**Floor-standing touchscreen kiosk with a lockable keyboard drawer**

**Who needs it**
- Workshops, stores and lobbies, where staff stand to look things up by touch and sometimes type.

**Volume and maker**
- 200 a year, in batches of about 20.
- We are an enclosure maker with cutting, forming, welding, machining and finishing shops. Suppliers provide castings, mouldings, extrusions, glass, electronics and catalogue hardware.

**Use**
- Eyes 1,450 to 1,780 mm above the floor and 600 mm in front of the screen's centre see that centre within 15° of square.
- Keyboards up to 400 x 200 x 35 mm. They rest 850 to 1,050 mm above the floor and lie wholly clear of the housing when the drawer is open.

**Size and mass, drawer shut**
- At most 650 wide, 600 deep and 1,700 mm high.
- At most 75 kg.

**Loads**
- 150 N spread over the open drawer, without tipping.
- While being set up, with the drawer shut: stays up when tilted 10°.
- In use: a 200 N backward push on the top, and a 200 N pull on the locked drawer.

**Security**
- The locked drawer has at most 1 mm of free play.
- No fasteners show at the front or sides.
- Mains parts open only to a service key; operators hold a different one. Service is from behind.

**Surroundings**
- Indoors, 5 to 35 °C, on mopped concrete that may be drilled.
- A drink spilled on the keyboard must not reach mains parts.

**Must fit**
- Our 14 inch panel PC: front 362 x 232 mm, body 340 x 212 mm, 60 mm deep behind the panel, 4.5 kg, 24 V DC, 30 W, no fan. Its edge clamps have M4 screws worked from behind. The air around it may reach 50 °C.
- 230 V earthed mains through an IEC C13 cord. The 24 V supply keeps at least 50% in reserve.
- One network cable.

# The design

Positions are in mm: x runs backward from the pedestal's front, heights from the floor unless stated.

## Where the eyes and hands are

The eye range is centred on 1,615 mm. I put the screen's centre at about 1,305 mm and lean it back 26°. Its square line then reaches 1,305 + 600 × tan 26° = 1,598 mm at the eyes. The shortest and tallest users look about 12.4° off square.

The keyboard rests at 980 mm, under the screen. Its 300 mm tray is deeper than the 280 mm pedestal, so the head overhangs at the front: a vertical nose for the drawer, with the leaning screen box above it.

## What the loads do to the layout

A 200 N push at 1.5 m is 300 Nm. A 200 N pull on the locked handle, 974 mm up, is 195 Nm. At the 75 kg limit (736 N), weight alone would need 408 mm of base behind the centre of mass and 265 mm ahead of it. That is 673 mm, and 600 is allowed, so the kiosk is bolted down.

| Choice | Taken | Rejected | Why it loses |
|---|---|---|---|
| Screen | leans 26° | upright, centred on the eye range | 165 mm in 600 is 15.4° off square, and the bezel's top is at 1,731 mm |
| Stability | four M10 floor anchors | weight alone | needs 673 mm of depth |
| Shell | 1.5 mm steel | 2 mm | about 3 m² of sheet gains 12 kg, for 77 kg in all |
| Slide supports | carriers located in the head's floor | the head's side cheeks | weld distortion of the cheeks would go straight into the slides' side room |

## A base that reaches under the drawer

The base plate is 8 mm steel, 585 x 523 mm and 17.5 kg. Two toes reach 178 mm ahead of the pedestal. I estimate the centre of mass at x = 126 and 600 mm up, to be confirmed on the first unit. The feet's outer edges then lie 297 mm ahead of it and 212 mm behind.

- A 10° tilt shifts the centre of mass by 600 × tan 10° = 106 mm.
- 150 N at the very front of the open drawer acts about 150 mm beyond the front feet: 22 Nm, plus 9 Nm for the drawer's own shift, against 638 N × 0.297 m = 189 Nm.
- Installed, the 200 N push pulls each front anchor with (300 − 135) / 0.298 / 2, or about 280 N. Where the shims lift the rear feet clear, it pivots at the rear anchors: (300 − 60) / 0.18 / 2, or about 670 N.

The anchors pass through the pedestal floor and the base, behind the locked door. Shims pack them up to the plate and level it.

## A drawer that runs free and locks tight

The tray is 454 mm wide and 300 deep, with 445 mm between its hemmed edges. Two bought 250 mm ball slides of three members give a 250 mm stroke. Behind the lock, 229 mm of the open tray is clear of the nose.

The slides accept 12.7 to 13.5 mm of side room. The coated bay gives 13.1. Tolerances of 0.1 on the slots, 0.2 on the tenons and 0.4 on the tray add up to 0.7, or 0.35 a side, so these alone reach 12.75 and 13.45. Half a degree of error in a carrier's bend adds 0.27 at the slide, which is too much, so the carriers must be gauged and set square at that height before coating.

A quarter turn swings a 4 mm cam up behind a steel angle over the opening, with 0.5 mm of play. Slots in the tray's sides let the fitter set that gap. The pull bends the cam at its square hole: 200 × 38.9 / (13.7 × 4² / 6) = 213 MPa, slightly more where its edge is bevelled. That asks for S355.

The keyboard plugs into a socket in the tray's rear wall. Its coiled lead is clipped over mid-stroke, so it doesn't hang slack.

## Keeping drinks away from the mains

Mains inlet and supply sit in the pedestal; only 24 V, earth and data leads go up to the head. The head's floor closes the pedestal's top. Its one cable hole is behind the shut drawer and has a grommet with a raised rim. Two 6 mm drains let spills out ahead of the pedestal.

Pedestal and head breathe separately, each through a low and a high field of 16 slots, 60 x 5 mm, or 47 cm² a field.

## Getting in from behind

The rear door hangs on lift-off hinges with 20 mm pins. Shut, it has 3 mm above it, so it can't be lifted off. The head's cover hangs on four hooks and needs a 10 mm lift; its locked cam allows 0.5 mm. Through its opening, a driver reaches all eight clamp screws of the PC. The three locks are keyed to differ.

The mains inlet's flange sits inside the sill on two pressed-in M3 studs, and its nuts are behind the locked door. With screws from outside, anyone with a 2 mm hex key could take the inlet out.

## Pieces, materials and processes

200 a year is too few for press tools, so the sheet parts are laser cut and folded.

| Pieces | Material | Process and what it asks |
|---|---|---|
| Base plate | S235, 8 mm | laser, drill, tap M8; rounded corners |
| Pedestal shell, head front and back | DC01, 1.5 mm | laser, fold, TIG weld, grind; one inside radius of 1.5 |
| Cheeks | DC01, 1.5 mm | laser; outline follows the folds |
| Pedestal floor and top | DC01, 2 mm | laser, one flange folded |
| Door, cover, shelf, carriers, strike | DC01, 1.5 mm | laser, fold; relieved corners on the pans |
| Tray | DC01, 1.5 mm | laser, hem, fold |
| Drawer front | S235, 3 mm | laser, weld to the tray |
| Lock cam | S355, 4 mm | laser, grind the lead-in, tumble, zinc plate |
| Handle | 304 rod, 8 mm | bend at two diameters, mill, drill, tap, polish |
| PC gasket | EPDM foam, 2 mm | cut from sheet; squeezed to 1.4 |

Steel shell parts are powder coated after welding, with threads and earth pads masked. Bought parts include the PC, slides, locks, hinges, a 60 W supply on its rail, the fused and switched inlet, the USB socket, the warning label, grommets, feet and fasteners.

## Order of assembly

1. Weld and coat pedestal, head, drawer and door; coat base and cover.
2. Stick the feet to the base and screw the pedestal down from inside.
3. Fit grommets, seals, supply, inlet and earth leads.
4. Set the head on and drive four M6 screws up from inside the pedestal.
5. Fit the slides, then the drawer.
6. Fit gasket and PC, and tighten the clamps crosswise.
7. Connect, hook on the cover, stick the warning label to the door, drop the open door onto its pins, and test earth and insulation. Pack the instructions.
8. On site, shim and anchor.

## Check against the brief

| Target | Verdict |
|---|---|
| 650 x 600 x 1,700 mm | met: 585 x 523 x 1,501 |
| 75 kg | met: 65 |
| Within 15° of square | met: 12.4° at both ends of the range |
| Keyboard size, exposure and height | met: 445 mm between hems, 229 clear of the nose, 56 high when shut, resting at 980 |
| 150 N on the open drawer | met when spread: with 35 N of drawer, 185 N on slides rated 250 a pair; no tipping |
| 10° tilt, unfixed | met by estimate; to be tested |
| 200 N push, installed | anchor pull about 280 N, or 670 N with the rear feet clear; bending of the pedestal floor to be tested |
| 200 N pull on the locked drawer | cam's bending strength met; its hold when tilted and the whole drawer to be tested |
| 1 mm of play | met: 0.5, set at assembly |
| No fasteners at front or sides | met with the drawer shut |
| Mains behind a service key | missed at the fuse: the inlet is fastened from behind the locked door, but its fuse drawer opens from outside; the fuse must move inside, with a plain switched inlet |
| Spills | to be tested |
| 50 °C around the PC | to be tested |
| Mopped floor, 5 to 35 °C | not shown: test wet mopping on the base, 3 mm up, and the inlet, 59 mm up; check the bought units' temperature ranges |
| Supply reserve of 50% | met: 60 W for 30 W |
| PC, mains and network fit | met: 342 x 214 mm cutout, C14 inlet, 25 mm cable hole |

Weak spots that stay open:
- 150 N on one front corner of the drawer would exceed a single slide's 125 N share. If the buyer expects people to lean there, it needs stronger slides.
- Under the 200 N pull I expect the drawer front to tilt about 0.8° and spring back. The cam's hold at that tilt is still to be worked out.
- The drawer has no seal, so dust gets in. I have to ask whether workshops need one.

One I don't accept without a warning: unanchored, it tips at about 90 N pushed backward on the top, or 195 N pulled on the locked handle. Safety depends on the installer, so the instructions packed with each kiosk forbid its use until it is anchored. A 160 x 100 mm label on the rear door, above the mains inlet, says the same to whoever plugs in the cord.

design.py (build123d, millimetres) builds the pieces and their assembly, and ends with product, the parts list, where each made piece names the folder of its shop programs. Its other words: bodies: what moves as one, the first standing still; joins: how the copies of a body hold; joints: a tree, each at 0 in the pose drawn; after: joints that move first; holds_by: the pair that keeps a setting, or hand, or load; lifts_off: kept on by its weight, or free to be pulled out; stops: copies that meet at the end of a range; cables: drawn only; order: each copy with the way it comes from, and how far; show: about six seconds of the product at work; stands: false if it is held, hung or bolted down; mounted: what a wall, door or bench holds; carries: the load of its use; yearly: how many are made in a year; spec: the ratings, loads, sizes and flows of such a product; turn: leaves its place by turning. Part 1 of 2:

FILE: design.py
"""Floor-standing touchscreen kiosk with a lockable keyboard drawer.

The front faces -x. x = 0 is the pedestal's front and y = 0 the plane of symmetry.
"""
from math import cos, radians, sin, tan

from build123d import *


# Sheet metal
SHEET, PLATE = 1.5, 2  # shells; end plates
FIT, COAT = 0.2, 0.08  # gap of a welded joint; powder film
RELIEF, CORNER_LAP = 2 * SHEET + 1, SHEET + 0.4  # folded corners, from the outer faces
WIDTH, DEPTH = 550, 280
VENT_L, VENT_W, VENT_PITCH, VENT_GRID = 60, 5, (72, 14), (4, 4)
WINDOW_R, CUT_PLAY = 10, 0.4
M3_CLEAR, M4_CLEAR, M6_CLEAR, M8_CLEAR = 3.4, 4.5, 6.6, 9  # ISO 273, medium
CLINCH_HOLE = {4: 5.4, 6: 8.7}
STUD_D, GROMMET_HOLE = 4, 25
BUTTON_HEAD = 2.2  # height of an ISO 7380 M4 head
WASHER_T, M4_NUT = {4: 0.8, 5: 1.2, 6: 1.6, 8: 1.6}, 3.2
GASKET_T, GASKET_SET = 2, 1.4  # foam, free and squeezed

# Base
FOOT_D, FOOT_H = 30, 3
FEET = [(x, s * y) for x, y in ((-158, 228), (325, 272)) for s in (-1, 1)]
BASE_T, BASE_W, BASE_REAR, BASE_R = 8, 585, 345, 20
TOE_X, TOE_CLIP, TOE_W = -178, 55, 50
RECESS_X, RECESS_W = -100, 220
BASE_TOP = FOOT_H + BASE_T
BASE_BOLTS = [(x, y) for x in (70, 240) for y in (-245, 245)]  # tapped M8
# The kiosk is bolted down: the installer's four M10 floor anchors pass through pedestal floor and base
# behind the locked door, and the shims that pack them up to the plate also level it
ANCHORS, ANCHOR_HOLE = [(x, y) for x in (40, 220) for y in (-185, 185)], 12

# Pedestal
PEDESTAL_H, CHAMFER, SEAM = 950, 50, 1
HEAD_Z = BASE_TOP + PEDESTAL_H
DOORWAY_W, SILL, LINTEL, JAMB_LIP = 450, 90, 40, 14
RAIL_W = DOORWAY_W + 10  # sill and lintel, between the shell's returns
HEAD_BOLTS = [(x, y) for x in (60, 210) for y in (-228, 228)]  # beside the slide carriers
WINDOW_X, WINDOW_L, WINDOW_W = 140, 130, 340  # in the top plate, closed by the head's floor
RISER, RISER_HOLE = (252, -100), 34  # the cables pass behind the shut drawer; nothing live lies below
SHELF_X, SHELF_Z, SHELF_D, SHELF_LIP, UPSTAND = 70, 420, 180, 20, 130
SHELF_HOLE = (110, 60)
DIN_Z, DIN_L, DIN_PITCH = 85, 160, 130
DIN_W, DIN_H, DIN_CROWN, DIN_T = 35, 7.5, 27, 1  # EN 60715 top-hat rail TS 35 x 7.5
SUPPLY_W, SUPPLY_H, SUPPLY_D = 52.5, 90, 54.5
SERVICE_Z, INLET_Y, NETWORK_Y, EARTH_YS = 48, 60, -120, (110, 140, 170, 200)  # along the sill
INLET_W, INLET_H, INLET_D, INLET_PITCH, INLET_T = 47, 27, 28, 40, 3  # IEC 60320 C14 module
INLET_STUD_D, INLET_STUD_L = 3, 10  # hold its flange inside the sill, with the nuts behind the locked door
TAB_T, TAB_W, TAB_L, TAB_PITCH, TAB_GRIP, SLEEVE_L = 0.8, 4.8, 8, 14, 0.1, 20  # DIN 46244 tabs and their insulated receptacles
MOUNT_W, MOUNT_T, TIE_Z = 20, 2, 5  # cable tie mounts
DECK_TIES, SHELF_TIE, FLOOR_TIE = (75, 195), (60, 0), (200, NETWORK_Y)

# Rear door
DOOR_GAP, DOOR_D, DOOR_SWING, SEAL_W = 3, 14, 177, 12
REBATE = DOOR_D + GASKET_SET  # the cam draws the door into the seals
BUFFER_D, BUFFER_H, BUFFER_Y = 20, 10, 261  # keep the open door off the cabinet's paint
DOOR_W = DOORWAY_W - 2 * DOOR_GAP
DOOR_H = PEDESTAL_H - SILL - LINTEL - 2 * DOOR_GAP
DOOR_Z = SILL + DOOR_GAP + DOOR_H / 2
DOOR_LOCK, DOOR_EARTH, DOOR_VENTS = (30 - DOOR_W / 2, 0), (170, 320), ((0, -300), (0, 300))
LABEL_W, LABEL_H, LABEL_T, LABEL_AT = 160, 100, 0.2, (0, -200)  # forbids use until the kiosk is anchored
HINGE_Y, HINGE_PITCH = DOORWAY_W / 2 - DOOR_GAP / 2, 600
HINGE_L, LEAF_W, LEAF_T, KNUCKLE_D, HINGE_RISE, PIN_D, PIN_L = 50, 22, 2, 8, 4.2, 5, 20
HINGE_ZS = [DOOR_Z + s * HINGE_PITCH / 2 for s in (-1, 1)]
BUFFER_ZS = [z + s * HINGE_L / 2 for z in HINGE_ZS for s in (-1, 1)]

# Head
NOSE_X, NOSE_H, LEAN = -67, 101, 26
FACE_L, BOX_D, BACK_L = 490, 100, 370
INNER_W = WIDTH - 2 * SHEET
UP = Vector(sin(radians(LEAN)), cos(radians(LEAN)))  # along the face, in the side view
AFT = Vector(UP.Y, -UP.X)  # square to the face
CHIN, CREASE = Vector(NOSE_X, 0), Vector(NOSE_X, NOSE_H)
BROW = CREASE + UP * FACE_L
CROWN = BROW + AFT * BOX_D
NECK = CROWN - UP * BACK_L
TAIL, HEEL = Vector(DEPTH, NECK.Y - (DEPTH - NECK.X) * tan(radians(LEAN))), Vector(DEPTH, 0)
HATCH_S, HATCH_W, HATCH_H = 305, 430, 330
HEAD_EARTH = (190, 120)
DRAINS, DRAIN_D = [(-45, y) for y in (-150, 150)], 6  # spills leave the bay in front of the pedestal

# Head cover: it drops onto four hooks, and its lock keeps it from being lifted
COVER_W, COVER_H, COVER_D, COVER_VENTS = HATCH_W + 48, HATCH_H + 28, 12, ((0, -70), (0, 100))
HOOK_PITCH, HOOK_L, HOOK_D, HOOK_DROP, HOOK_GAP, HOOK_SLOT = 240, 14, 8, 10, SHEET + 0.5, 3
COVER_LIFT = HOOK_DROP + 2

# Panel PC
PC_S, BEZEL_W, BEZEL_H, BEZEL_T, BEZEL_RIM = 269, 362, 232, 3, 5
SCREEN_W, SCREEN_H = 309.4, 174
SCREEN_T, SCREEN_ROOM, SCREEN_SINK = 2, 1.2, 0.5
PC_W, PC_H, PC_D = 340, 212, 22  # round a 320 x 205 LCD module
SINK_W, SINK_H, SINK_D = 250, 150, 60
PORT_L, PORT_Z, DC_X, USB_X = 10, -35, 0, 80  # plugs under the heat sink
CUTOUT_W, CUTOUT_H = PC_W + 2, PC_H + 2
CLAMP_REACH, CLAMP_W, CLAMP_T, CLAMP_Z, JACK_L = 8, 16, 4, -16, 20
CLAMP_SLOTS = [Rot(0, 0, turn) * Pos(across / 2, s * pitch / 2) for turns, across, pitch in (((0, 180), PC_W, 140), ((90, 270), PC_H, 180))
               for turn in turns for s in (-1, 1)]  # two on each edge keep the gasket squeezed all round

# Drawer
STROKE, MIDDLE_STROKE, SHUT_GAP = 250, 90, 1
INNER_STROKE = STROKE - MIDDLE_STROKE
FRONT_W, FRONT_H, FRONT_T, FRONT_R = 530, 98, 3, 8
TRAY_W, TRAY_D, TRAY_H, TRAY_Z = 454, 300, 28, 18
HEM, HEM_R = 9, SHEET / 2
TIE_HOLE, TIE_D = (105, 19), 4  # in the rear wall, to tie the keyboard's spare lead
USB_Y, USB_Z, USB_W, USB_H, USB_D, USB_PITCH = -197, 15, 15, 8, 20, 30  # USB-A panel socket in the rear wall
CLIP_S, CLIP_REACH, CLIP_T, CORD_D = 180, 10, 1.2, 4  # holds its coiled lead under the deck, over mid-stroke
TRAY_SLOT = 6.5  # the slots set the shut drawer to its strike
PILOT_D, PILOT_X, PILOT_Z = 2, 7, 16  # either side of the middle screw
TRAY_X = NOSE_X - SHUT_GAP - STROKE
SLIDE_L, SLIDE_H, SLIDE_Z, RAIL_T = 250, 45, 32, 1.2
SLIDE_T = 13.1 + 2 * COAT  # 45 mm side-mount ball slide: side room 12.7 to 13.5 between coated faces
OUTER_X = NOSE_X + 30
SHUT_X, BUFFER_T, STOP_L = OUTER_X + 4, 2, 6  # the inner members' fronts when shut; inside the slide
MIDDLE_X, MIDDLE_L, MIDDLE_H, MIDDLE_WEB = SHUT_X - MIDDLE_STROKE, SLIDE_L - 6, 36, 8.8
INNER_X, INNER_L, INNER_H = SHUT_X - STROKE, MIDDLE_L - BUFFER_T, 24
OUTER_RACE, INNER_RACE = (5.5, MIDDLE_H + 3), (4.4, INNER_H + 3)  # place and pitch of the ball rows
TRAY_SCREWS = (64, 194, 266)  # from the tray's front
BAY_W, BAY_Z, BAY_H = TRAY_W + 2 * SLIDE_T, 8, 68
CARRIER_L, CARRIER_H, CARRIER_FLANGE, CARRIER_PITCH = 288, 78, 31, 144
TENON_L, TENON_PITCH = 16, 248  # stand in slots of the head's floor, which set the slides' spacing
CARRIER_X = NOSE_X + SHEET + CARRIER_L / 2
OUTER_SCREWS = (CARRIER_X - CARRIER_PITCH / 2, CARRIER_X + CARRIER_PITCH / 2)
STRIKE_W, STRIKE_H, LOCK_PLAY = BAY_W - 2 * FIT, 16, 0.5  # it also stiffens the opening's top edge

# Handle: 76 mm (3 inch) hole centres
HANDLE_Z, HANDLE_D, HANDLE_R, HANDLE_TURN, BOW_R = 13, 8, 16, 60, 60
HANDLE_PITCH = 2 * (HANDLE_R * (1 - cos(radians(HANDLE_TURN))) + BOW_R * cos(radians(HANDLE_TURN)))
HANDLE_TAP, HANDLE_DRILL, M4_CORE = 5.5, 7, 3.3

# Cam lock: standard panel hole 19 x 16 across flats
LOCK_Z, LOCK_D, LOCK_FLATS, ROSE_D, ROSE_H = 43, 19, 16, 28, 7
LOCK_L, CAM_AT, PLUG_D, SQUARE, SQUARE_L, PLUG_TAP = 16, 17, 12, 8, 3.5, 11
CAM_REACH, CAM_W, CAM_T, SQUARE_PLAY = 43, 22, 4, 0.3  # bears a 200 N pull on the locked drawer
CAM_BEVEL, CAM_LEAD = 1, 20  # lead-in, deep and degrees
COVER_LOCK = FACE_L - SHEET - LOCK_PLAY - CAM_REACH - HATCH_S  # the cam stands under the head's top
LUG_T, LUG_REACH, LUG_BORE, LEAD_D = 0.8, 16, 1.6, 2.5  # DIN 46234 4-1 ring lugs and 1 mm2 leads

ABOVE = (Align.CENTER, Align.CENTER, Align.MIN)
BELOW = (Align.CENTER, Align.CENTER, Align.MAX)
CUT = Mode.SUBTRACT
FLIP = Rot(180, 0, 0)

# Working planes: z points out of the panel
FACE = Plane((CREASE.X, 0, CREASE.Y), x_dir=(0, -1, 0), z_dir=(-AFT.X, 0, -AFT.Y))
PC_SEAT = Plane(FACE.from_local_coords((0, PC_S)), FACE.x_dir, FACE.z_dir)
HATCH = Plane(FACE.from_local_coords((0, HATCH_S, -BOX_D)), -FACE.x_dir, -FACE.z_dir)
REAR = Plane.YZ.offset(DEPTH)
UNDER_DECK = Plane((TAIL.X, 0, TAIL.Y), x_dir=FACE.z_dir, z_dir=-FACE.y_dir)  # but here into the head; x runs forward


def strip(points, t=SHEET):
    """Section of a bent sheet, inside radius t. The metal lies to the left of the points."""
    p = [Vector(point) for point in points]
    left = [Vector(0, 0, 1).cross(b - a).normalized() for a, b in zip(p, p[1:])]
    with BuildSketch() as section:
        with BuildLine():
            for skin in (0, t):
                start = p[0] + left[0] * skin
                for corner, m, n in zip(p[1:], left, left[1:]):
                    radius = 2 * t if m.cross(n).Z > 0 else -t
                    centre = corner + (m + n) * (radius / (1 + m.dot(n)))
                    bend = ThreePointArc([centre - side * (radius - skin) for side in (m, (m + n).normalized(), n)])
                    Line(start, bend @ 0)
                    start = bend @ 1
                Line(start, p[-1] + left[-1] * skin)
            for end in (0, -1):
                Line(p[end], p[end] + left[end] * t)
        make_face()
    return section.sketch


def channel(width, height):
    return strip([(-width / 2, height), (-width / 2, 0), (width / 2, 0), (width / 2, height)])


def mirrored(half):
    return half + [(x, -y) for x, y in reversed(half)]


def pan(length, width, height):
    """Four walls folded up; the end walls lap the side walls above relieved corners."""
    with BuildPart() as part:
        for plane, across, along in ((Plane.XZ, length, width), (Plane.YZ, width, length)):
            with BuildSketch(plane):
                add(channel(across, height))
            extrude(amount=along / 2 - RELIEF, both=True)
        with BuildSketch(Plane.XY.offset(RELIEF)):
            with GridLocations(length - SHEET, 0, 2, 1):
                Rectangle(SHEET, width)
            with GridLocations(0, width - SHEET, 1, 2):
                Rectangle(length - 2 * CORNER_LAP, SHEET)
        extrude(amount=height - RELIEF)
    return part.part


def vents(places):
    """One field of slots lets air in low, the other lets it out high."""
    with BuildSketch() as slots:
        with Locations(*places), GridLocations(*VENT_PITCH, *VENT_GRID):
            SlotOverall(VENT_L, VENT_W)
    return slots.sketch


def double_d(play=0):
    with BuildSketch() as shape:
        Circle((LOCK_D + play) / 2)
        Rectangle(LOCK_FLATS + play, 2 * LOCK_D, mode=Mode.INTERSECT)
    return shape.sketch


def holes(places, d):
    with BuildSketch() as circles:
        with Locations(*places):
            Circle(d / 2)
    return circles.sketch


# ---------------------------------------------------------------- base and pedestal

def make_base_plate():
    side = BASE_W / 2
    with BuildPart() as part:
        with BuildSketch() as plan:
            Polygon(mirrored([(BASE_REAR, side), (TOE_X + TOE_CLIP, side), (TOE_X, side - TOE_CLIP),
                              (TOE_X, side - TOE_CLIP - TOE_W), (RECESS_X, RECESS_W / 2)]), align=None)
            fillet(plan.vertices(), BASE_R)
        extrude(amount=BASE_T)
        with Locations(*BASE_BOLTS):
            Hole(4)  # M8
        with Locations(*ANCHORS):
            Hole(ANCHOR_HOLE / 2)
    return part.part


def make_pedestal_shell():
    jamb, stop = DOORWAY_W / 2, DEPTH - REBATE
    with BuildPart() as part:
        with BuildSketch():  # the rear edges fold in as the door's rebate
            add(strip(mirrored([(stop, jamb - JAMB_LIP), (stop, jamb), (DEPTH, jamb), (DEPTH, WIDTH / 2),
                                (CHAMFER, WIDTH / 2), (0, WIDTH / 2 - CHAMFER)])))
        extrude(amount=PEDESTAL_H - SEAM)
        with BuildSketch(REAR):
            Rectangle(RAIL_W + 2 * FIT, 2 * (SILL + FIT))
            with Locations((0, PEDESTAL_H)):
                Rectangle(RAIL_W + 2 * FIT, 2 * (LINTEL + FIT))
        extrude(amount=-2 * REBATE, mode=CUT)
    return part.part


def end_plate(flange):
    """Closes one end of the pedestal; its rear flange is the doorway's sill or lintel."""
    inset, rear = SHEET + FIT, DEPTH - 3 * PLATE
    with BuildPart() as part:
        with BuildSketch() as plan:
            Polygon(mirrored([(rear + inset, WIDTH / 2), (CHAMFER, WIDTH / 2), (0, WIDTH / 2 - CHAMFER)]), align=None)
            offset(amount=-inset, kind=Kind.INTERSECTION)
            fillet(plan.vertices(), PLATE)
        extrude(amount=PLATE)
        with BuildSketch(Plane.XZ):
            add(strip([(rear, 0), (DEPTH, 0), (DEPTH, flange)], PLATE))
        extrude(amount=RAIL_W / 2, both=True)
    return part.part


def make_pedestal_floor():
    with BuildPart() as part:
        add(end_plate(SILL))
        with Locations(*BASE_BOLTS):
            Hole(M8_CLEAR / 2)
        with Locations(*ANCHORS):
            Hole(ANCHOR_HOLE / 2)
        with BuildSketch(REAR):
            with Locations((INLET_Y, SERVICE_Z)):
                RectangleRounded(INLET_W + 0.6, INLET_H + 0.6, 1)
                with GridLocations(0, INLET_PITCH, 1, 2):
                    Circle(INLET_STUD_D / 2)
            add(holes([(NETWORK_Y, SERVICE_Z)], GROMMET_HOLE))
            add(holes([(y, SERVICE_Z) for y in EARTH_YS], STUD_D))
        extrude(amount=-PLATE, mode=CUT)
    return part.part


def make_pedestal_top():
    """Lies upside down."""
    with BuildPart() as part:
        add(end_plate(LINTEL))
        with BuildSketch():
            with Locations((WINDOW_X, 0)):
                RectangleRounded(WINDOW_L, WINDOW_W, WINDOW_R)
            add(holes([(RISER[0], -RISER[1])], RISER_HOLE))
            add(holes(HEAD_BOLTS, M6_CLEAR + 1))
        extrude(amount=PLATE, mode=CUT)
    return part.part


def make_shelf():
    with BuildPart() as part:
        with BuildSketch(Plane.XZ):
            add(strip([(0, UPSTAND), (0, 0), (SHELF_D, 0), (SHELF_D, -SHELF_LIP)]))
        extrude(amount=INNER_W / 2 - RELIEF, both=True)
        with BuildSketch(Plane.YZ.offset(SHELF_D / 2)):
            with Locations(Pos(0, SHEET) * Rot(0, 0, 180)):
                add(channel(INNER_W - FIT, SHELF_LIP))
        extrude(amount=SHELF_D / 2 - RELIEF, both=True)
        with Locations(SHELF_HOLE):
            Hole(GROMMET_HOLE / 2)
        with BuildSketch(Plane.YZ):
            add(holes([(s * DIN_PITCH / 2, DIN_Z) for s in (-1, 1)], CLINCH_HOLE[4]))
        extrude(amount=SHEET, mode=CUT)
    return part.part


def make_door():
    """Lies on its outer face; y points down when it hangs."""
    with BuildPart() as part:
        add(pan(DOOR_W, DOOR_H, DOOR_D))
        with BuildSketch():
            add(vents(DOOR_VENTS))
            with Locations(DOOR_LOCK):
                add(double_d(CUT_PLAY), rotation=90)
            add(holes([DOOR_EARTH], STUD_D))
        extrude(amount=SHEET, mode=CUT)
    return part.part


# ---------------------------------------------------------------- head

def make_head_front():
    """Top, screen face, nose and floor in one fold."""
    with BuildPart() as part:
        with BuildSketch(Plane.XZ):
            add(strip([CROWN, BROW, CREASE, CHIN, HEEL - (SHEET, 0)]))
        extrude(amount=INNER_W / 2, both=True)
        with BuildSketch(PC_SEAT):
            RectangleRounded(CUTOUT_W, CUTOUT_H, 2)
        extrude(amount=-SHEET, mode=CUT)
        with BuildSketch(Plane.YZ.offset(NOSE_X)):
            with Locations((0, BAY_Z + BAY_H / 2)):
                RectangleRounded(BAY_W, BAY_H, 1)
        extrude(amount=SHEET, mode=CUT)
        with BuildSketch():
            with Locations((CARRIER_X, 0)), GridLocations(TENON_PITCH, BAY_W + SHEET, 2, 2):
                Rectangle(TENON_L + FIT, SHEET + FIT)
            add(holes(DRAINS, DRAIN_D))
            add(holes([RISER], GROMMET_HOLE))
            add(holes([HEAD_EARTH], STUD_D))
            add(holes(HEAD_BOLTS, CLINCH_HOLE[6]))
        extrude(amount=SHEET, mode=CUT)
    return part.part


def make_head_back():
    with BuildPart() as part:
        with BuildSketch(Plane.XZ):
            add(strip([HEEL, TAIL, NECK, CROWN - UP * SHEET]))
        extrude(amount=INNER_W / 2, both=True)
        with BuildSketch(HATCH):
            RectangleRounded(HATCH_W, HATCH_H, WINDOW_R)
            with Locations((0, COVER_LIFT / 2)), GridLocations(COVER_W - SHEET, HOOK_PITCH, 2, 2):
                Rectangle(HOOK_SLOT, HOOK_L + COVER_LIFT)
        extrude(amount=-SHEET, mode=CUT)
        with BuildSketch(UNDER_DECK):
            add(holes([(CLIP_S, USB_Y)], STUD_D))
        extrude(amount=SHEET, mode=CUT)
    return part.part


def make_cheek():
    with BuildPart() as part:
        with BuildSketch() as side:
            Polygon(CHIN, HEEL, TAIL, NECK, CROWN, BROW, CREASE, align=None)
            for corner, radius in ((CHIN, 2 * SHEET), (CREASE, 2 * SHEET), (BROW, 2 * SHEET), (TAIL, 2 * SHEET), (NECK, SHEET)):
                fillet(side.vertices().sort_by_distance(corner)[0], radius)
        extrude(amount=SHEET / 2, both=True)
    return part.part


def make_head_cover():
    """Lies on its outer face; y points down when it hangs."""
    throat, back, stem = COVER_D + HOOK_GAP, COVER_D + HOOK_GAP + HOOK_D, HOOK_L / 2
    with BuildPart() as part:
        add(pan(COVER_W, COVER_H, COVER_D))
        with BuildSketch(Plane.YZ.offset(COVER_W / 2), Plane.YZ.offset(SHEET - COVER_W / 2)):
            with GridLocations(HOOK_PITCH, 0, 2, 1):
                Polygon((-stem, COVER_D), (stem, COVER_D), (stem, throat), (stem + HOOK_DROP / 2, throat),
                        (stem + HOOK_DROP, throat + 2), (stem + HOOK_DROP, back), (-stem, back), align=None)
        extrude(amount=-SHEET)
        with BuildSketch():
            add(vents(COVER_VENTS))
            with Locations((0, -COVER_LOCK)):
                add(double_d(CUT_PLAY))
        extrude(amount=SHEET, mode=CUT)
    return part.part


def make_slide_carrier():  # behind the nose
    with BuildPart() as part:
        with BuildSketch(Plane.YZ):
            add(strip([(CARRIER_FLANGE, CARRIER_H), (0, CARRIER_H), (0, 0), (CARRIER_FLANGE, 0)]))
        extrude(amount=CARRIER_L / 2, both=True)
        with GridLocations(CARRIER_L, 0, 2, 1):  # the foot ends short of the tenons
            Box(CARRIER_L - TENON_PITCH + TENON_L + 2 * RELIEF, 2 * CARRIER_FLANGE, 2 * RELIEF, mode=CUT)
        with Locations((0, SHEET / 2, -SHEET)), GridLocations(TENON_PITCH, 0, 2, 1):
            Box(TENON_L, SHEET, SHEET + RELIEF, align=ABOVE)
        with BuildSketch(Plane.XZ):
            add(holes([(x - CARRIER_X, SLIDE_Z - SHEET) for x in OUTER_SCREWS], CLINCH_HOLE[4]))
        extrude(amount=-SHEET, mode=CUT)
    return part.part


def make_strike():
    reach = CAM_AT - LOCK_PLAY - FRONT_T - SHUT_GAP - SHEET
    with BuildPart() as part:
        with BuildSketch(Plane.XZ):
            add(strip([(0, 0), (reach, 0), (reach, STRIKE_H)]))
        extrude(amount=STRIKE_W / 2, both=True)
    return part.part


def make_pc_gasket():
    with BuildPart() as part:
        with BuildSketch():
            RectangleRounded(BEZEL_W - 2, BEZEL_H - 2, 2)
            RectangleRounded(CUTOUT_W, CUTOUT_H, 2, mode=CUT)
        extrude(amount=GASKET_T)
    return part.part

# ---------------------------------------------------------------- drawer

def make_tray():
    """Floor and three walls; the drawer front is welded on as the fourth."""
    curl = SHEET + HEM_R
    with BuildPart() as part:
        add(pan(2 * TRAY_D, TRAY_W, TRAY_H - curl))
        split(bisect_by=Plane.YZ)
        with BuildSketch(Plane.YZ):  # the side walls are hemmed inward
            with Locations((TRAY_W / 2 - curl, TRAY_H - curl)):
                Circle(curl)
                Circle(HEM_R, mode=CUT)
                Rectangle(2 * curl, curl, align=(Align.CENTER, Align.MAX), mode=CUT)
                with Locations((-curl, 0)):
                    Rectangle(SHEET, HEM - curl, align=(Align.MIN, Align.MAX))
            mirror(about=Plane.YZ)
        extrude(amount=TRAY_D - CORNER_LAP)
        with BuildSketch(Plane.YZ.offset(TRAY_D)):
            add(holes([TIE_HOLE], TIE_D))
            with Locations((USB_Y, USB_Z)):
                RectangleRounded(USB_W, USB_H, 1)
                with GridLocations(USB_PITCH, 0, 2, 1):
                    Circle(M3_CLEAR / 2)
        extrude(amount=-SHEET, mode=CUT)
        with BuildSketch(Plane.XZ):
            with Locations(*[(x, SLIDE_Z - TRAY_Z) for x in TRAY_SCREWS]):
                SlotOverall(TRAY_SLOT, M4_CLEAR)
            add(holes([(TRAY_SCREWS[1] + s * PILOT_X, PILOT_Z) for s in (-1, 1)], PILOT_D))
        extrude(amount=TRAY_W, both=True, mode=CUT)
    return part.part


def make_drawer_front():
    with BuildPart() as part:
        with BuildSketch():
            with Locations((0, FRONT_H / 2)):
                RectangleRounded(FRONT_W, FRONT_H, FRONT_R)
            with Locations((0, LOCK_Z)):
                add(double_d(CUT_PLAY), mode=CUT)
            add(holes([(s * HANDLE_PITCH / 2, HANDLE_Z) for s in (-1, 1)], M4_CLEAR), mode=CUT)
        extrude(amount=-FRONT_T)
    return part.part


def make_handle():
    with BuildPart() as part:
        with BuildLine(Plane.XZ) as path:
            foot = JernArc((HANDLE_PITCH / 2, 0), (0, 1), HANDLE_R, HANDLE_TURN)
            bow = JernArc(foot @ 1, foot % 1, BOW_R, 180 - 2 * HANDLE_TURN)
            JernArc(bow @ 1, bow % 1, HANDLE_R, HANDLE_TURN)
        with BuildSketch():
            with Locations((HANDLE_PITCH / 2, 0)):
                Circle(HANDLE_D / 2)
        sweep(path=path.wire())
        with GridLocations(HANDLE_PITCH, 0, 2, 1):
            Cylinder(2, HANDLE_TAP, align=ABOVE, mode=CUT)  # M4
            Cylinder(M4_CORE / 2, HANDLE_DRILL, align=ABOVE, mode=CUT)
    return part.part


def make_lock_cam():
    with BuildPart() as part:
        with BuildSketch():
            with Locations(((CAM_REACH - CAM_W / 2) / 2, 0)):
                SlotOverall(CAM_REACH + CAM_W / 2, CAM_W)
            RectangleRounded(SQUARE + SQUARE_PLAY, SQUARE + SQUARE_PLAY, 1, mode=CUT)
        extrude(amount=-CAM_T)
        with BuildSketch(Plane.YZ):
            Polygon((CAM_W / 2, -CAM_BEVEL), (CAM_W / 2, 0), (CAM_W / 2 - CAM_BEVEL / tan(radians(CAM_LEAD)), 0), align=None)
        extrude(amount=CAM_REACH, both=True, mode=CUT)
    return part.part


# ---------------------------------------------------------------- bought units
# Slide members: x along the slide, y from the tray's side to the carrier.

def rail(length, height, near, far, wall, open_side):
    """A C section between y = near and far."""
    with BuildPart() as part:
        with BuildSketch(Plane.YZ):
            with Locations(((near + far) / 2, 0)):
                RectangleRounded(far - near, height, 1.1)
                with Locations((open_side * RAIL_T, 0)):
                    Rectangle(far - near, height - 2 * wall, mode=CUT)
        extrude(amount=length)
    return part.part


def ball_rows(start, length, y, pitch, d):
    with BuildPart() as part:
        with BuildSketch(Plane.YZ.offset(start)):
            add(holes([(y, -pitch / 2), (y, pitch / 2)], d))
        extrude(amount=length)
    return part.part


def make_outer_rail():
    stop = MIDDLE_X + MIDDLE_L - OUTER_X - 1.5 * STOP_L
    with BuildPart() as part:
        add(rail(SLIDE_L, SLIDE_H, 2, SLIDE_T, RAIL_T, -1))
        add(ball_rows(20, SLIDE_L - 24, *OUTER_RACE, 4.6))
        with Locations((SLIDE_L - BUFFER_T / 2, SLIDE_T - 5.5, 0)):
            Box(BUFFER_T, 9, 24)  # rear buffer
        with Locations(*[(stop, SLIDE_T - 2, s * 9) for s in (-1, 1)]):
            Box(STOP_L, 2.4, 4)  # out stops
        with BuildSketch(Plane.XZ):
            add(holes([(x - OUTER_X, 0) for x in OUTER_SCREWS], M4_CLEAR))
        extrude(amount=-SLIDE_T, mode=CUT)
    return part.part


def make_middle_rail():
    stop = INNER_X + INNER_L - MIDDLE_X - 1.5 * STOP_L
    with BuildPart() as part:
        add(rail(MIDDLE_L, MIDDLE_H, 1.5, MIDDLE_WEB, 3.5, -1))
        add(ball_rows(0, MIDDLE_L, *OUTER_RACE, 4.8), mode=CUT)
        add(ball_rows(8, MIDDLE_L - 12, *INNER_RACE, 4.1))
        with Locations((MIDDLE_L / 2, MIDDLE_WEB, 0)):
            Box(MIDDLE_L, 1, 13, mode=CUT)  # stiffening bead
        with Locations((MIDDLE_L - BUFFER_T / 2, 5, 0)):
            Box(BUFFER_T, 6, 20)  # rear buffer
        with Locations(*[at for s in (-1, 1) for at in ((MIDDLE_L - STOP_L / 2, 9.8, s * 9), (stop, 6.4, s * 7))]):
            Box(STOP_L, 2.8, 4)  # out stops
        with BuildSketch(Plane.XZ):
            add(holes([(OUTER_SCREWS[0] - MIDDLE_X, 0)], 10))  # way in for the front screw
            with Locations((50, 0)):
                RectangleRounded(16, 9, 2)
        extrude(amount=-SLIDE_T, mode=CUT)
    return part.part


def make_inner_rail():
    tapped = [(TRAY_X + x - INNER_X, 0) for x in TRAY_SCREWS]
    with BuildPart() as part:
        add(rail(INNER_L, INNER_H, 0, 7, 1.8, 1))
        with BuildSketch(Plane.XZ):
            with Locations((INNER_L, 0)):
                RectangleRounded(2 * INNER_L, INNER_H + 0.2, 5)
        extrude(amount=-SLIDE_T, mode=Mode.INTERSECT)
        add(ball_rows(0, INNER_L, *INNER_RACE, 4.4), mode=CUT)
        with Locations(*[(INNER_L - STOP_L / 2, 4, s * 7) for s in (-1, 1)]):
            Box(STOP_L, 6, 4)  # out stops
        with BuildSketch(Plane.XZ):
            add(holes(tapped, 8))  # M4 collars
        extrude(amount=-4)
        with BuildSketch(Plane.XZ):
            add(holes(tapped, 4))
            add(holes([(5, -5), (44, 0), (121, 0)], M4_CLEAR))
            with Locations((90, 0)):
                SlotOverall(9, M4_CLEAR)
            with Locations((107, 0)):
                SlotOverall(9, M4_CLEAR, rotation=90)
        extrude(amount=-SLIDE_T, mode=CUT)
    return part.part


def make_rail_guide():
    """Plastic mouth of the middle rail."""
    with BuildPart() as part:
        with BuildSketch(Plane.YZ):
            with Locations((6.2, 0)):
                RectangleRounded(9.6, MIDDLE_H + 4, 3)
            Rectangle(2 * (MIDDLE_WEB - RAIL_T), INNER_H + 1, mode=CUT)
        extrude(amount=-4)
    return part.part


def make_release_lever():
    with BuildPart() as part:
        with BuildSketch(Plane.XZ):
            Polygon(mirrored([(16, 7), (11, 7), (9, 4), (0, 3.5)]), align=None)
        extrude(amount=-3.5)
    return part.part


def make_lock_body():
    with BuildPart() as part:
        with BuildSketch(Plane.XZ):
            Polygon((0, 0), (ROSE_D / 2, 0), (ROSE_D / 2, 1.5), (PLUG_D / 2 + 3, ROSE_H - 1), (PLUG_D / 2 + 1.5, ROSE_H), (0, ROSE_H), align=None)
        revolve(axis=Axis.Z)
        extrude(double_d(), amount=-LOCK_L)
        with Locations(Pos(0, 0, -CAM_AT + 0.1) * Rot(0, 0, -90)):
            Cylinder(7.8, 1, arc_size=90, align=None)  # ends the quarter turn
        Hole(PLUG_D / 2 + 0.05)
    return part.part


def make_lock_plug():
    with BuildPart() as part:
        with Locations((0, 0, -CAM_AT)):
            Cylinder(PLUG_D / 2, CAM_AT + ROSE_H + 1, align=ABOVE)
            Cylinder(7.8, CAM_AT - LOCK_L - 0.05, arc_size=180, align=None)  # stop washer
            with BuildSketch(Plane.XY.offset(-CAM_AT)):
                RectangleRounded(SQUARE, SQUARE, 1)
        extrude(amount=-SQUARE_L)
        with Locations((0, 0, -CAM_AT - SQUARE_L)):
            Cylinder(2.5, PLUG_TAP, align=ABOVE, mode=CUT)  # M5
        with Locations((0, 0, ROSE_H + 1)):
            Box(7, 2, 15, align=BELOW, mode=CUT)  # keyway
    return part.part


def make_key():
    with BuildPart() as part:
        with BuildSketch(Plane.XZ) as blank:
            half = [(3.5, -15), (3.5, 0), (5, 0), (10, 8), (10, 15), (4, 21)]
            Polygon(half + [(-x, z) for x, z in reversed(half)], align=None)
            fillet(blank.vertices().filter_by_position(Axis.Y, 5, 25), 4)
            add(holes([(0, 16)], 5), mode=CUT)
        extrude(amount=1, both=True)
    return part.part


def make_hinge_leaf(fixed):
    """The frame's leaf has the lower knuckle and the pin."""
    side, own, other = (1, BELOW, ABOVE) if fixed else (-1, ABOVE, BELOW)
    with BuildPart() as part:
        with Locations((LEAF_T / 2 - HINGE_RISE, side * LEAF_W / 2)):
            Box(LEAF_T, LEAF_W, HINGE_L)
        Cylinder(KNUCKLE_D / 2, HINGE_L / 2, align=own)
        Cylinder(KNUCKLE_D / 2 + 0.8, HINGE_L / 2, align=other, mode=CUT)
        if fixed:
            Cylinder(PIN_D / 2, PIN_L, align=ABOVE)
        else:
            Hole((PIN_D + FIT) / 2)
    return part.part


def make_door_seal():
    with BuildPart() as part:
        Box(SEAL_W, DOOR_H, GASKET_T, align=ABOVE)
    return part.part


def make_warning_label():
    with BuildPart() as part:
        Box(LABEL_W, LABEL_H, LABEL_T, align=BELOW)
    return part.part


def make_panel_pc():
    front = GASKET_SET + BEZEL_T
    with BuildPart() as part:
        with BuildSketch(Plane.XY.offset(GASKET_SET)):
            RectangleRounded(BEZEL_W, BEZEL_H, 2)
        extrude(amount=BEZEL_T)
        chamfer(part.edges().group_by(Axis.Z)[-1], 1)
        with Locations((0, 0, front)):
            Box(BEZEL_W - 2 * BEZEL_RIM, BEZEL_H - 2 * BEZEL_RIM, SCREEN_SINK, align=BELOW, mode=CUT)
            Box(SCREEN_W + 2 * SCREEN_ROOM, SCREEN_H + 2 * SCREEN_ROOM, SCREEN_SINK + SCREEN_T, align=BELOW, mode=CUT)
        with Locations((0, 0, GASKET_SET)):
            Box(PC_W, PC_H, PC_D + GASKET_SET, align=BELOW)
            Box(SINK_W, SINK_H, SINK_D + GASKET_SET, align=BELOW)
        with Locations((0, 0, -SINK_D)):
            with GridLocations(10, 0, 23, 1):
                Box(6, SINK_H, 10, align=ABOVE, mode=CUT)  # fins
        with Locations((DC_X, -SINK_H / 2, PORT_Z), (USB_X, -SINK_H / 2, PORT_Z)):
            Box(20, 2 * PORT_L, 12)  # terminal for plus, minus and earth; USB plug
        with Locations(*[slot * Pos(0, 0, CLAMP_Z) for slot in CLAMP_SLOTS]):
            Box(2 * CLAMP_REACH, CLAMP_W, CLAMP_T, align=ABOVE, mode=CUT)
    return part.part


def make_display():
    with BuildPart() as part:
        Box(SCREEN_W, SCREEN_H, SCREEN_T, align=BELOW)
    return part.part


def make_pc_clamp():
    with BuildPart() as part:
        with Locations((-CLAMP_REACH / 2, 0)):
            Box(3 * CLAMP_REACH, CLAMP_W, CLAMP_T, align=ABOVE)
        Hole(2)  # M4
    return part.part


def make_din_rail():
    with BuildPart() as part:
        with Locations((0, 0, DIN_H)):
            Box(DIN_L, DIN_W, DIN_T, align=BELOW)
        Box(DIN_L, DIN_CROWN, DIN_H, align=ABOVE)
        with Locations((0, 0, DIN_T)):
            Box(DIN_L, DIN_CROWN - 2 * DIN_T, DIN_H, align=ABOVE, mode=CUT)
        with GridLocations(DIN_PITCH, 0, 2, 1):
            Hole(M4_CLEAR / 2)
    return part.part


def make_power_supply():
    """z = 0 is the rail's face; two catches snap behind its lips."""
    with BuildPart() as part:
        Box(SUPPLY_W, SUPPLY_H, 30, align=ABOVE)
        Box(SUPPLY_W, SUPPLY_H / 2, SUPPLY_D - 4, align=ABOVE)
        with BuildSketch(Plane.YZ):
            lip = DIN_W / 2
            Polygon((lip, 0), (lip, -DIN_T), (lip - 0.7, -DIN_T), (lip, -4), (lip + 1.5, -4), (lip + 1.5, 0), align=None)
            mirror(about=Plane.YZ)
        extrude(amount=SUPPLY_W / 4, both=True)
    return part.part


def make_mains_inlet():
    with BuildPart() as part:
        with BuildSketch():
            RectangleRounded(INLET_W + 11, INLET_PITCH + 10, 8)
            add(holes([(0, s * INLET_PITCH / 2) for s in (-1, 1)], M3_CLEAR), mode=CUT)
        extrude(amount=INLET_T)
        with BuildSketch():
            RectangleRounded(INLET_W, INLET_H, 2)
        extrude(amount=-INLET_D)
        with Locations((-10, 0, INLET_T)):
            Box(16.5, 24.5, 17, align=BELOW, mode=CUT)  # C14 socket
        with Locations((-12, -7, INLET_T - 17), (-12, 7, INLET_T - 17), (-8, 0, INLET_T - 17)):
            Box(4, 2, 15, align=ABOVE)  # pins L, N and earth
        with Locations((4, 0, INLET_T)):
            Box(7, 22, 1, align=ABOVE)  # fuse drawer
        with Locations((16, 0, INLET_T)):
            Box(11, 19, 4, align=ABOVE)  # rocker
        with Locations((0, 0, -INLET_D)):
            with GridLocations(TAB_PITCH, 0, 3, 1):
                Box(TAB_T, TAB_W, TAB_L, align=BELOW)  # tabs L, N and earth
    return part.part


def make_receptacle():
    with BuildPart() as part:
        Box(5, 8, SLEEVE_L, align=BELOW)
        Box(TAB_T - TAB_GRIP, TAB_W, TAB_L, align=BELOW, mode=CUT)  # the rolled springs grip the tab
        with Locations((0, 0, -TAB_L)):
            Cylinder(1.7, SLEEVE_L, align=BELOW, mode=CUT)
    return part.part


def make_tie_mount():
    with BuildPart() as part:
        Box(MOUNT_W, MOUNT_W, MOUNT_T, align=ABOVE)
        with Locations((0, 0, TIE_Z)):
            Box(4, 12, 2 * (TIE_Z - MOUNT_T + 1))
            Box(4, 10, 2 * (TIE_Z - MOUNT_T), mode=CUT)
    return part.part


def make_usb_socket():
    """z = 0 lies on the back of the wall."""
    with BuildPart() as part:
        with BuildSketch():
            SlotOverall(USB_PITCH + 10, USB_H + 2)
            add(holes([(s * USB_PITCH / 2, 0) for s in (-1, 1)], 3), mode=CUT)  # M3
        extrude(amount=8)
        Box(USB_W + 4, USB_H + 4, USB_D, align=ABOVE)
        Box(12.5, 5.1, 9, align=ABOVE, mode=CUT)  # USB type A
    return part.part


def make_cable_clip():
    with BuildPart() as part:
        with BuildSketch():
            with Locations((0, CLIP_REACH / 2 - 2.5)):
                Rectangle(10, CLIP_REACH + 5)
            Circle(M4_CLEAR / 2, mode=CUT)
        extrude(amount=CLIP_T)
        with BuildSketch(Plane.YZ):
            with Locations((CLIP_REACH, CORD_D / 2 + CLIP_T)):
                Circle(CORD_D / 2 + CLIP_T - 0.1)
                Circle(CORD_D / 2, mode=CUT)
        extrude(amount=5, both=True)
    return part.part


def make_grommet():
    with BuildPart() as part:
        with Locations((0, 0, SHEET / 2)):
            Cylinder(GROMMET_HOLE / 2 + 2, SHEET + 4)
            Cylinder(GROMMET_HOLE, SHEET, mode=CUT)
            Cylinder(GROMMET_HOLE / 2, SHEET)
            Hole(GROMMET_HOLE / 2 - 3)
    return part.part


def make_ring_lug():
    with BuildPart() as part:
        with BuildSketch():
            Circle(4.5)
            Rectangle(LUG_REACH, 4, align=(Align.MIN, Align.CENTER))
            Circle(2.15, mode=CUT)
        extrude(amount=LUG_T)
        with BuildSketch(Plane.YZ.offset(LUG_REACH)):  # crimp barrel
            with Locations((0, LUG_BORE / 2 + LUG_T + 0.1)):
                Circle(LUG_BORE / 2 + LUG_T)
                Circle(LUG_BORE / 2, mode=CUT)
        extrude(amount=-8)
    return part.part


# ---------------------------------------------------------------- standard parts

def make_screw(d, length, head_d, head_h, key, dome=0):
    with BuildPart() as part:
        Cylinder(head_d / 2, head_h, align=ABOVE)
        if dome:
            chamfer(part.edges().sort_by(Axis.Z)[-1], dome)
        Cylinder(d / 2, length, align=BELOW)
        with BuildSketch(Plane.XY.offset(head_h)):
            RegularPolygon(key / 2, 6, major_radius=False)
        extrude(amount=-head_h / 2, mode=CUT)
    return part.part


def make_bolt(d, length, flats, head_h):
    with BuildPart() as part:
        with BuildSketch():
            RegularPolygon(flats / 2, 6, major_radius=False)
        extrude(amount=head_h)
        Cylinder(d / 2, length, align=BELOW)
    return part.part


def make_nut(d, flats, height):
    with BuildPart() as part:
        with BuildSketch():
            RegularPolygon(flats / 2, 6, major_radius=False)
            Circle(d / 2, mode=CUT)
        extrude(amount=height)
    return part.part


def make_ring(bore, outside, height):
    with BuildPart() as part:
        Cylinder(outside / 2, height, align=ABOVE)
        if bore:
            Hole(bore / 2)
    return part.part


def make_clinch_nut(d, outside, height):
    with BuildPart() as part:
        Cylinder(outside / 2, height, align=ABOVE)
        Cylinder(CLINCH_HOLE[d] / 2, 0.9, align=BELOW)
        Hole(d / 2)
    return part.part


def make_foot(d, height):
    with BuildPart() as part:
        Cone(0.42 * d, d / 2, height, align=BELOW)
    return part.part


# ---------------------------------------------------------------- places; a screw's z points out of its head

def lifted(places, z):
    return [place * Pos(0, 0, z) for place in places]


def behind(places, grip):
    return [place * Pos(0, 0, -grip) * FLIP for place in places]


PEDESTAL, HEAD = Pos(0, 0, BASE_TOP), Pos(0, 0, HEAD_Z)
SHELF = PEDESTAL * Pos(SHELF_X, 0, SHELF_Z)
BACK = PEDESTAL * REAR.location
DOOR = BACK * Pos(0, DOOR_Z) * FLIP
PC, COVER = HEAD * PC_SEAT.location, HEAD * HATCH.location * Pos(0, 0, COVER_D)
DECK = HEAD * UNDER_DECK.location
FRONT = HEAD * Plane((TRAY_X - FRONT_T, 0, 0), x_dir=(0, -1, 0), z_dir=(-1, 0, 0)).location
DIN = SHELF * Plane.YZ.location * Pos(0, DIN_Z, SHEET)
SUPPLY, INLET = DIN * Pos(0, 0, DIN_H), BACK * Pos(INLET_Y, SERVICE_Z, -PLATE - INLET_T)
SLIDES = [HEAD * Pos(0, 0, SLIDE_Z) * Rot(turn, 0, 0) * Pos(0, TRAY_W / 2) for turn in (0, 180)]
LOCKS = [FRONT * Pos(0, LOCK_Z), DOOR * Pos(DOOR_LOCK) * Rot(0, 180, -90), COVER * Pos(0, COVER_LOCK)]  # all stand unlocked; 90 locks
HINGES = [PEDESTAL * Pos(DEPTH + HINGE_RISE, HINGE_Y, z) for z in HINGE_ZS]
SEALS = [BACK * Pos(s * (DOORWAY_W / 2 - JAMB_LIP + SEAL_W / 2), DOOR_Z, -REBATE) for s in (-1, 1)]
USB, CLIP = HEAD * Pos(TRAY_X + TRAY_D, USB_Y, TRAY_Z + USB_Z) * Plane.YZ.location, DECK * Pos(CLIP_S, USB_Y, SHEET)
CLAMPS = [PC * slot * Pos(CLAMP_REACH, 0) for slot in CLAMP_SLOTS]
GROMMETS = [SHELF * Pos(SHELF_HOLE), HEAD * Pos(RISER), BACK * Pos(NETWORK_Y, SERVICE_Z, -(PLATE + SHEET) / 2)]
STUDS = [*[BACK * Pos(y, SERVICE_Z) * FLIP * Rot(0, 0, -90) for y in EARTH_YS], DOOR * Pos(DOOR_EARTH) * Rot(0, 0, -90),
         HEAD * Pos(*HEAD_EARTH, SHEET) * FLIP * Rot(0, 0, 180)]
# Each earth stud stands in a pad that is masked from the powder. A serrated washer and a nut bite into
# the bare steel; the lug lies on that nut, under a second washer and nut
PADS = lifted(STUDS[:4], PLATE) + lifted(STUDS[4:], SHEET)
LUGS = lifted(PADS, WASHER_T[4] + M4_NUT)
TABS = [INLET * Pos(s * TAB_PITCH, 0, -INLET_D) for s in (-1, 0, 1)]  # live, neutral, earth

TIES = [*[DECK * Pos(x, RISER[1], SHEET) for x in DECK_TIES], SHELF * Pos(*SHELF_TIE, SHEET), PEDESTAL * Pos(*FLOOR_TIE, PLATE)]
base_seats = [PEDESTAL * Pos(x, y, PLATE) for x, y in BASE_BOLTS]

head_seats = [HEAD * Pos(x, y, -PLATE) * FLIP for x, y in HEAD_BOLTS]
carrier_seats = [slide * Pos(x, SLIDE_T) * Rot(90, 0, 0) for slide in SLIDES for x in OUTER_SCREWS]
din_seats = [DIN * Pos(s * DIN_PITCH / 2, 0) for s in (-1, 1)]
inlet_seats = behind([INLET * Pos(0, s * INLET_PITCH / 2) for s in (-1, 1)], 0)
tray_seats = [slide * Pos(TRAY_X + x, -SHEET) * Rot(90, 0, 0) for slide in SLIDES for x in TRAY_SCREWS]
handle_seats = behind([FRONT * Pos(s * HANDLE_PITCH / 2, HANDLE_Z) for s in (-1, 1)], FRONT_T)
cam_seats = behind(LOCKS, CAM_AT + CAM_T)
usb_seats = behind([USB * Pos(s * USB_PITCH / 2, 0) for s in (-1, 1)], SHEET)
earth_seats = PADS + lifted(LUGS, LUG_T)

if __name__ == "__main__":
    cheek, carrier, cam = make_cheek(), make_slide_carrier(), make_lock_cam()
    m4x6, m4x8 = (make_screw(4, length, 7.6, BUTTON_HEAD, 2.5, 1.6) for length in (6, 8))
    m3x8, m4_nut, clinch_m4 = make_screw(3, 8, 5.7, 1.65, 2, 1.2), make_nut(4, 7, M4_NUT), make_clinch_nut(4, 7.9, 2)
    assembly = Compound(children=[
        Pos(0, 0, FOOT_H) * make_base_plate(),  # Base plate-1
        PEDESTAL * make_pedestal_shell(),  # Pedestal shell-1
        PEDESTAL * make_pedestal_floor(),  # Pedestal floor-1
        HEAD * FLIP * make_pedestal_top(),  # Pedestal top-1
        SHELF * make_shelf(),  # Shelf-1
        DOOR * make_door(),  # Door-1
        HEAD * make_head_front(),  # Head front-1
        HEAD * make_head_back(),  # Head back-1
        *[HEAD * Plane.XZ.offset(s * (WIDTH - SHEET) / 2).location * cheek for s in (-1, 1)],  # Cheek
        *[HEAD * Pos(CARRIER_X, 0, SHEET) * Rot(0, 0, turn) * Pos(0, BAY_W / 2) * carrier for turn in (0, 180)],  # Slide carrier
        HEAD * Pos(NOSE_X + SHEET, 0, BAY_Z + BAY_H) * make_strike(),  # Strike-1
        COVER * FLIP * make_head_cover(),  # Head cover-1
        PC * make_pc_gasket(),  # PC gasket-1
        HEAD * Pos(TRAY_X, 0, TRAY_Z) * make_tray(),  # Tray-1
        FRONT * make_drawer_front(),  # Drawer front-1
        FRONT * Pos(0, HANDLE_Z) * make_handle(),  # Handle-1
        *[place * cam for place in lifted(LOCKS, -CAM_AT)],  # Lock cam
        *[place * Pos(OUTER_X, 0) * make_outer_rail() for place in SLIDES],  # Outer rail
        *[place * Pos(MIDDLE_X, 0) * make_middle_rail() for place in SLIDES],  # Middle rail
        *[place * Pos(MIDDLE_X, 0) * make_rail_guide() for place in SLIDES],  # Rail guide
        *[place * Pos(INNER_X, 0) * make_inner_rail() for place in SLIDES],  # Inner rail
        *[place * Pos(MIDDLE_X - 22, RAIL_T) * make_release_lever() for place in SLIDES],  # Release lever
        *[place * make_lock_body() for place in LOCKS],  # Lock body
        *[place * make_lock_plug() for place in LOCKS],  # Lock plug
        *[place * make_nut(LOCK_D, 22, 4) for place in behind(LOCKS[:1], FRONT_T) + behind(LOCKS[1:], SHEET)],  # Lock nut
        LOCKS[0] * Pos(0, 0, ROSE_H + 1) * make_key(),  # Key-1
        *[place * make_hinge_leaf(True) for place in HINGES],  # Hinge frame leaf
        *[place * make_hinge_leaf(False) for place in HINGES],  # Hinge door leaf
        *[place * make_door_seal() for place in SEALS],  # Door seal
        DOOR * Pos(LABEL_AT) * make_warning_label(),  # Warning label-1
        PC * make_panel_pc(),  # Panel PC-1
        PC * Pos(0, 0, GASKET_SET + BEZEL_T - SCREEN_SINK) * make_display(),  # Display-1
        *[place * make_pc_clamp() for place in lifted(CLAMPS, CLAMP_Z)],  # PC clamp
        DIN * make_din_rail(),  # DIN rail-1
        SUPPLY * make_power_supply(),  # Power supply-1
        INLET * make_mains_inlet(),  # Mains inlet-1
        *[place * make_receptacle() for place in TABS],  # Receptacle
        *[place * make_tie_mount() for place in TIES],  # Tie mount
        USB * make_usb_socket(),  # USB socket-1
        CLIP * make_cable_clip(),  # Cable clip-1
        *[place * make_grommet() for place in GROMMETS],  # Grommet
        *[Pos(x, y, FOOT_H) * make_foot(FOOT_D, FOOT_H) for x, y in FEET],  # Foot
        *[BACK * Pos(BUFFER_Y, z) * FLIP * make_foot(BUFFER_D, BUFFER_H) for z in BUFFER_ZS],  # Door buffer
        *[place * make_bolt(8, 12, 13, 5.3) for place in lifted(base_seats, WASHER_T[8])],  # Base screw
        *[place * make_ring(8.4, 16, WASHER_T[8]) for place in base_seats],  # Base washer
        *[place * make_screw(6, 10, 10, 6, 5) for place in lifted(head_seats, WASHER_T[6])],  # Head screw
        *[place * make_ring(6.4, 12, WASHER_T[6]) for place in head_seats],  # Head washer
        *[place * make_clinch_nut(6, 11, 4) for place in behind(head_seats, PLATE + SHEET)],  # Head clinch nut
        *[place * m4x6 for place in lifted(carrier_seats, RAIL_T)],  # Slide screw
        *[place * clinch_m4 for place in behind(carrier_seats, SHEET)],  # Slide clinch nut
        *[place * m4x6 for place in lifted(din_seats, DIN_T)],  # DIN rail screw
        *[place * clinch_m4 for place in behind(din_seats, SHEET)],  # DIN rail clinch nut
        *[place * make_ring(0, INLET_STUD_D, INLET_STUD_L) for place in lifted(inlet_seats, -INLET_T - PLATE)],  # Inlet stud
        *[place * make_nut(INLET_STUD_D, 5.5, 2.4) for place in inlet_seats],  # Inlet nut
        *[place * m4x6 for place in tray_seats],  # Tray screw
        *[place * m4x8 for place in lifted(handle_seats, WASHER_T[4])],  # Handle screw
        *[place * make_ring(4.3, 9, WASHER_T[4]) for place in handle_seats],  # Handle washer
        *[place * m3x8 for place in usb_seats],  # USB screw
        CLIP * Pos(0, 0, -SHEET) * make_ring(0, STUD_D, 12),  # Clip stud-1
        CLIP * Pos(0, 0, CLIP_T) * make_nut(4, 7, 5),  # Clip nut-1
        *[place * make_ring(5.3, 15, WASHER_T[5]) for place in cam_seats],  # Cam washer
        *[place * make_screw(5, 10, 9.5, 2.75, 3, 2) for place in lifted(cam_seats, WASHER_T[5])],  # Cam screw
        *[place * make_screw(4, JACK_L, 7, 4, 3) for place in behind(CLAMPS, SHEET + JACK_L)],  # Jack screw
        *[place * make_ring(0, STUD_D, 12) for place in STUDS],  # Earth stud
        *[place * make_ring_lug() for place in LUGS],  # Ring lug
        *[place * make_ring(4.3, 8, WASHER_T[4]) for place in earth_seats],  # Serrated washer
        *[place * m4_nut for place in lifted(earth_seats, WASHER_T[4])],  # Earth nut
    ])


# ---------------------------------------------------------------- product

STEEL, PAINT = "steel DC01", "#d9dad6 paint"


def copies(name, *numbers):
    return [f"{name}-{n}" for n in numbers]


def first(count, name):
    return copies(name, *range(1, count + 1))


def point(place, *offset):
    return tuple((place * Pos(*offset or (0, 0, 0))).position)


def way(place, *direction):
    return tuple(Vector(point(place, *direction)) - place.position)


def put(names, direction, travel=30):
    return {"put": names, "from": direction, "travel": travel}


def made(name, material=STEEL, finish=PAINT, **more):
    return {name: {"folder": name.lower().replace(" ", "_"), "material": material, "finish": finish, **more}}


def bought(name, finish, material, grams, **more):
    return {"bought": name, "finish": finish, "material": material, "grams": grams, **more}


def thread(d, pitch, start, end, male=False):
    return {"male": male, "d": d, "pitch": pitch, "from": start, "to": end}


def lead(colour, *stations):
    return {"d": LEAD_D, "finish": f"{colour} plastic", "through": [list(station) for station in stations]}


def on(place, offset, direction, body="frame"):
    return body, point(place, *offset), way(place, *direction)


FORE, BACKWARD, LEFT, RIGHT, TOP, BOTTOM = (-1, 0, 0), (1, 0, 0), (0, 1, 0), (0, -1, 0), (0, 0, 1), (0, 0, -1)
FACE_OUT, FACE_IN, FACE_UP = tuple(FACE.z_dir), tuple(HATCH.z_dir), tuple(FACE.y_dir)
SLIDE = "three-member ball slide 45 x 250 with 20 N hold-in and hold-out detents, 250 N a pair"
LOCK = "quarter-turn wafer cam lock 19 x 16 with key, keyed to differ"
HINGE = "weld-on lift-off flag hinge 50 x 44"
PANEL_PC = "fanless 14 inch 16:9 touch panel PC 24 V 30 W with LED-lit display"
LUG_END, DOORWAY = (LUG_REACH - 8, 0, LUG_BORE / 2 + LUG_T), (DEPTH + 20, 0, 0)


def from_tab(tab):
    return [on(tab, (0, 0, -z), BOTTOM) for z in (TAB_L, SLEEVE_L + 4)]


def up_through_shelf(x, y):
    return [on(SHELF, (SHELF_HOLE[0] + x, SHELF_HOLE[1] + y, z), TOP) for z in (-100, 8)]


def up_to_pc(s):
    """Behind the drawer and tied under the deck, clear of its travel, to pole s of the PC's terminal."""
    return [*[on(HEAD, (RISER[0], RISER[1] + s * 3, z), TOP) for z in (-80, 35)], *[on(tie, (0, s * 3, TIE_Z), BACKWARD) for tie in TIES[:2]],
            on(HEAD, (NECK.X - 30, RISER[1] / 2 + s * 3, NECK.Y + 15), TOP), on(PC, (DC_X - s * 5, -SINK_H / 2 - PORT_L, PORT_Z), LEFT)]


def from_lug(n):
    return [on(LUGS[n], LUG_END, BACKWARD), on(LUGS[n], (32, 0, 25), TOP)]


def via(names, *moves):
    return {"put": names, "path": moves}


def earth_stack(numbers):
    upper = [n + len(STUDS) for n in numbers]
    return [copies(name, *which) for name, which in (("Serrated washer", numbers), ("Earth nut", numbers), ("Ring lug", numbers),
                                                     ("Serrated washer", upper), ("Earth nut", upper))]


def earth_steps(numbers, *moves):
    return [via(layer, *moves) for layer in earth_stack(numbers)]


def corner_steps(names, rise):
    return [via(copies(name, *pair), (0, 0, rise), (0, s * 100, 0), DOORWAY) for name in names for pair, s in (((1, 3), 1), ((2, 4), -1))]
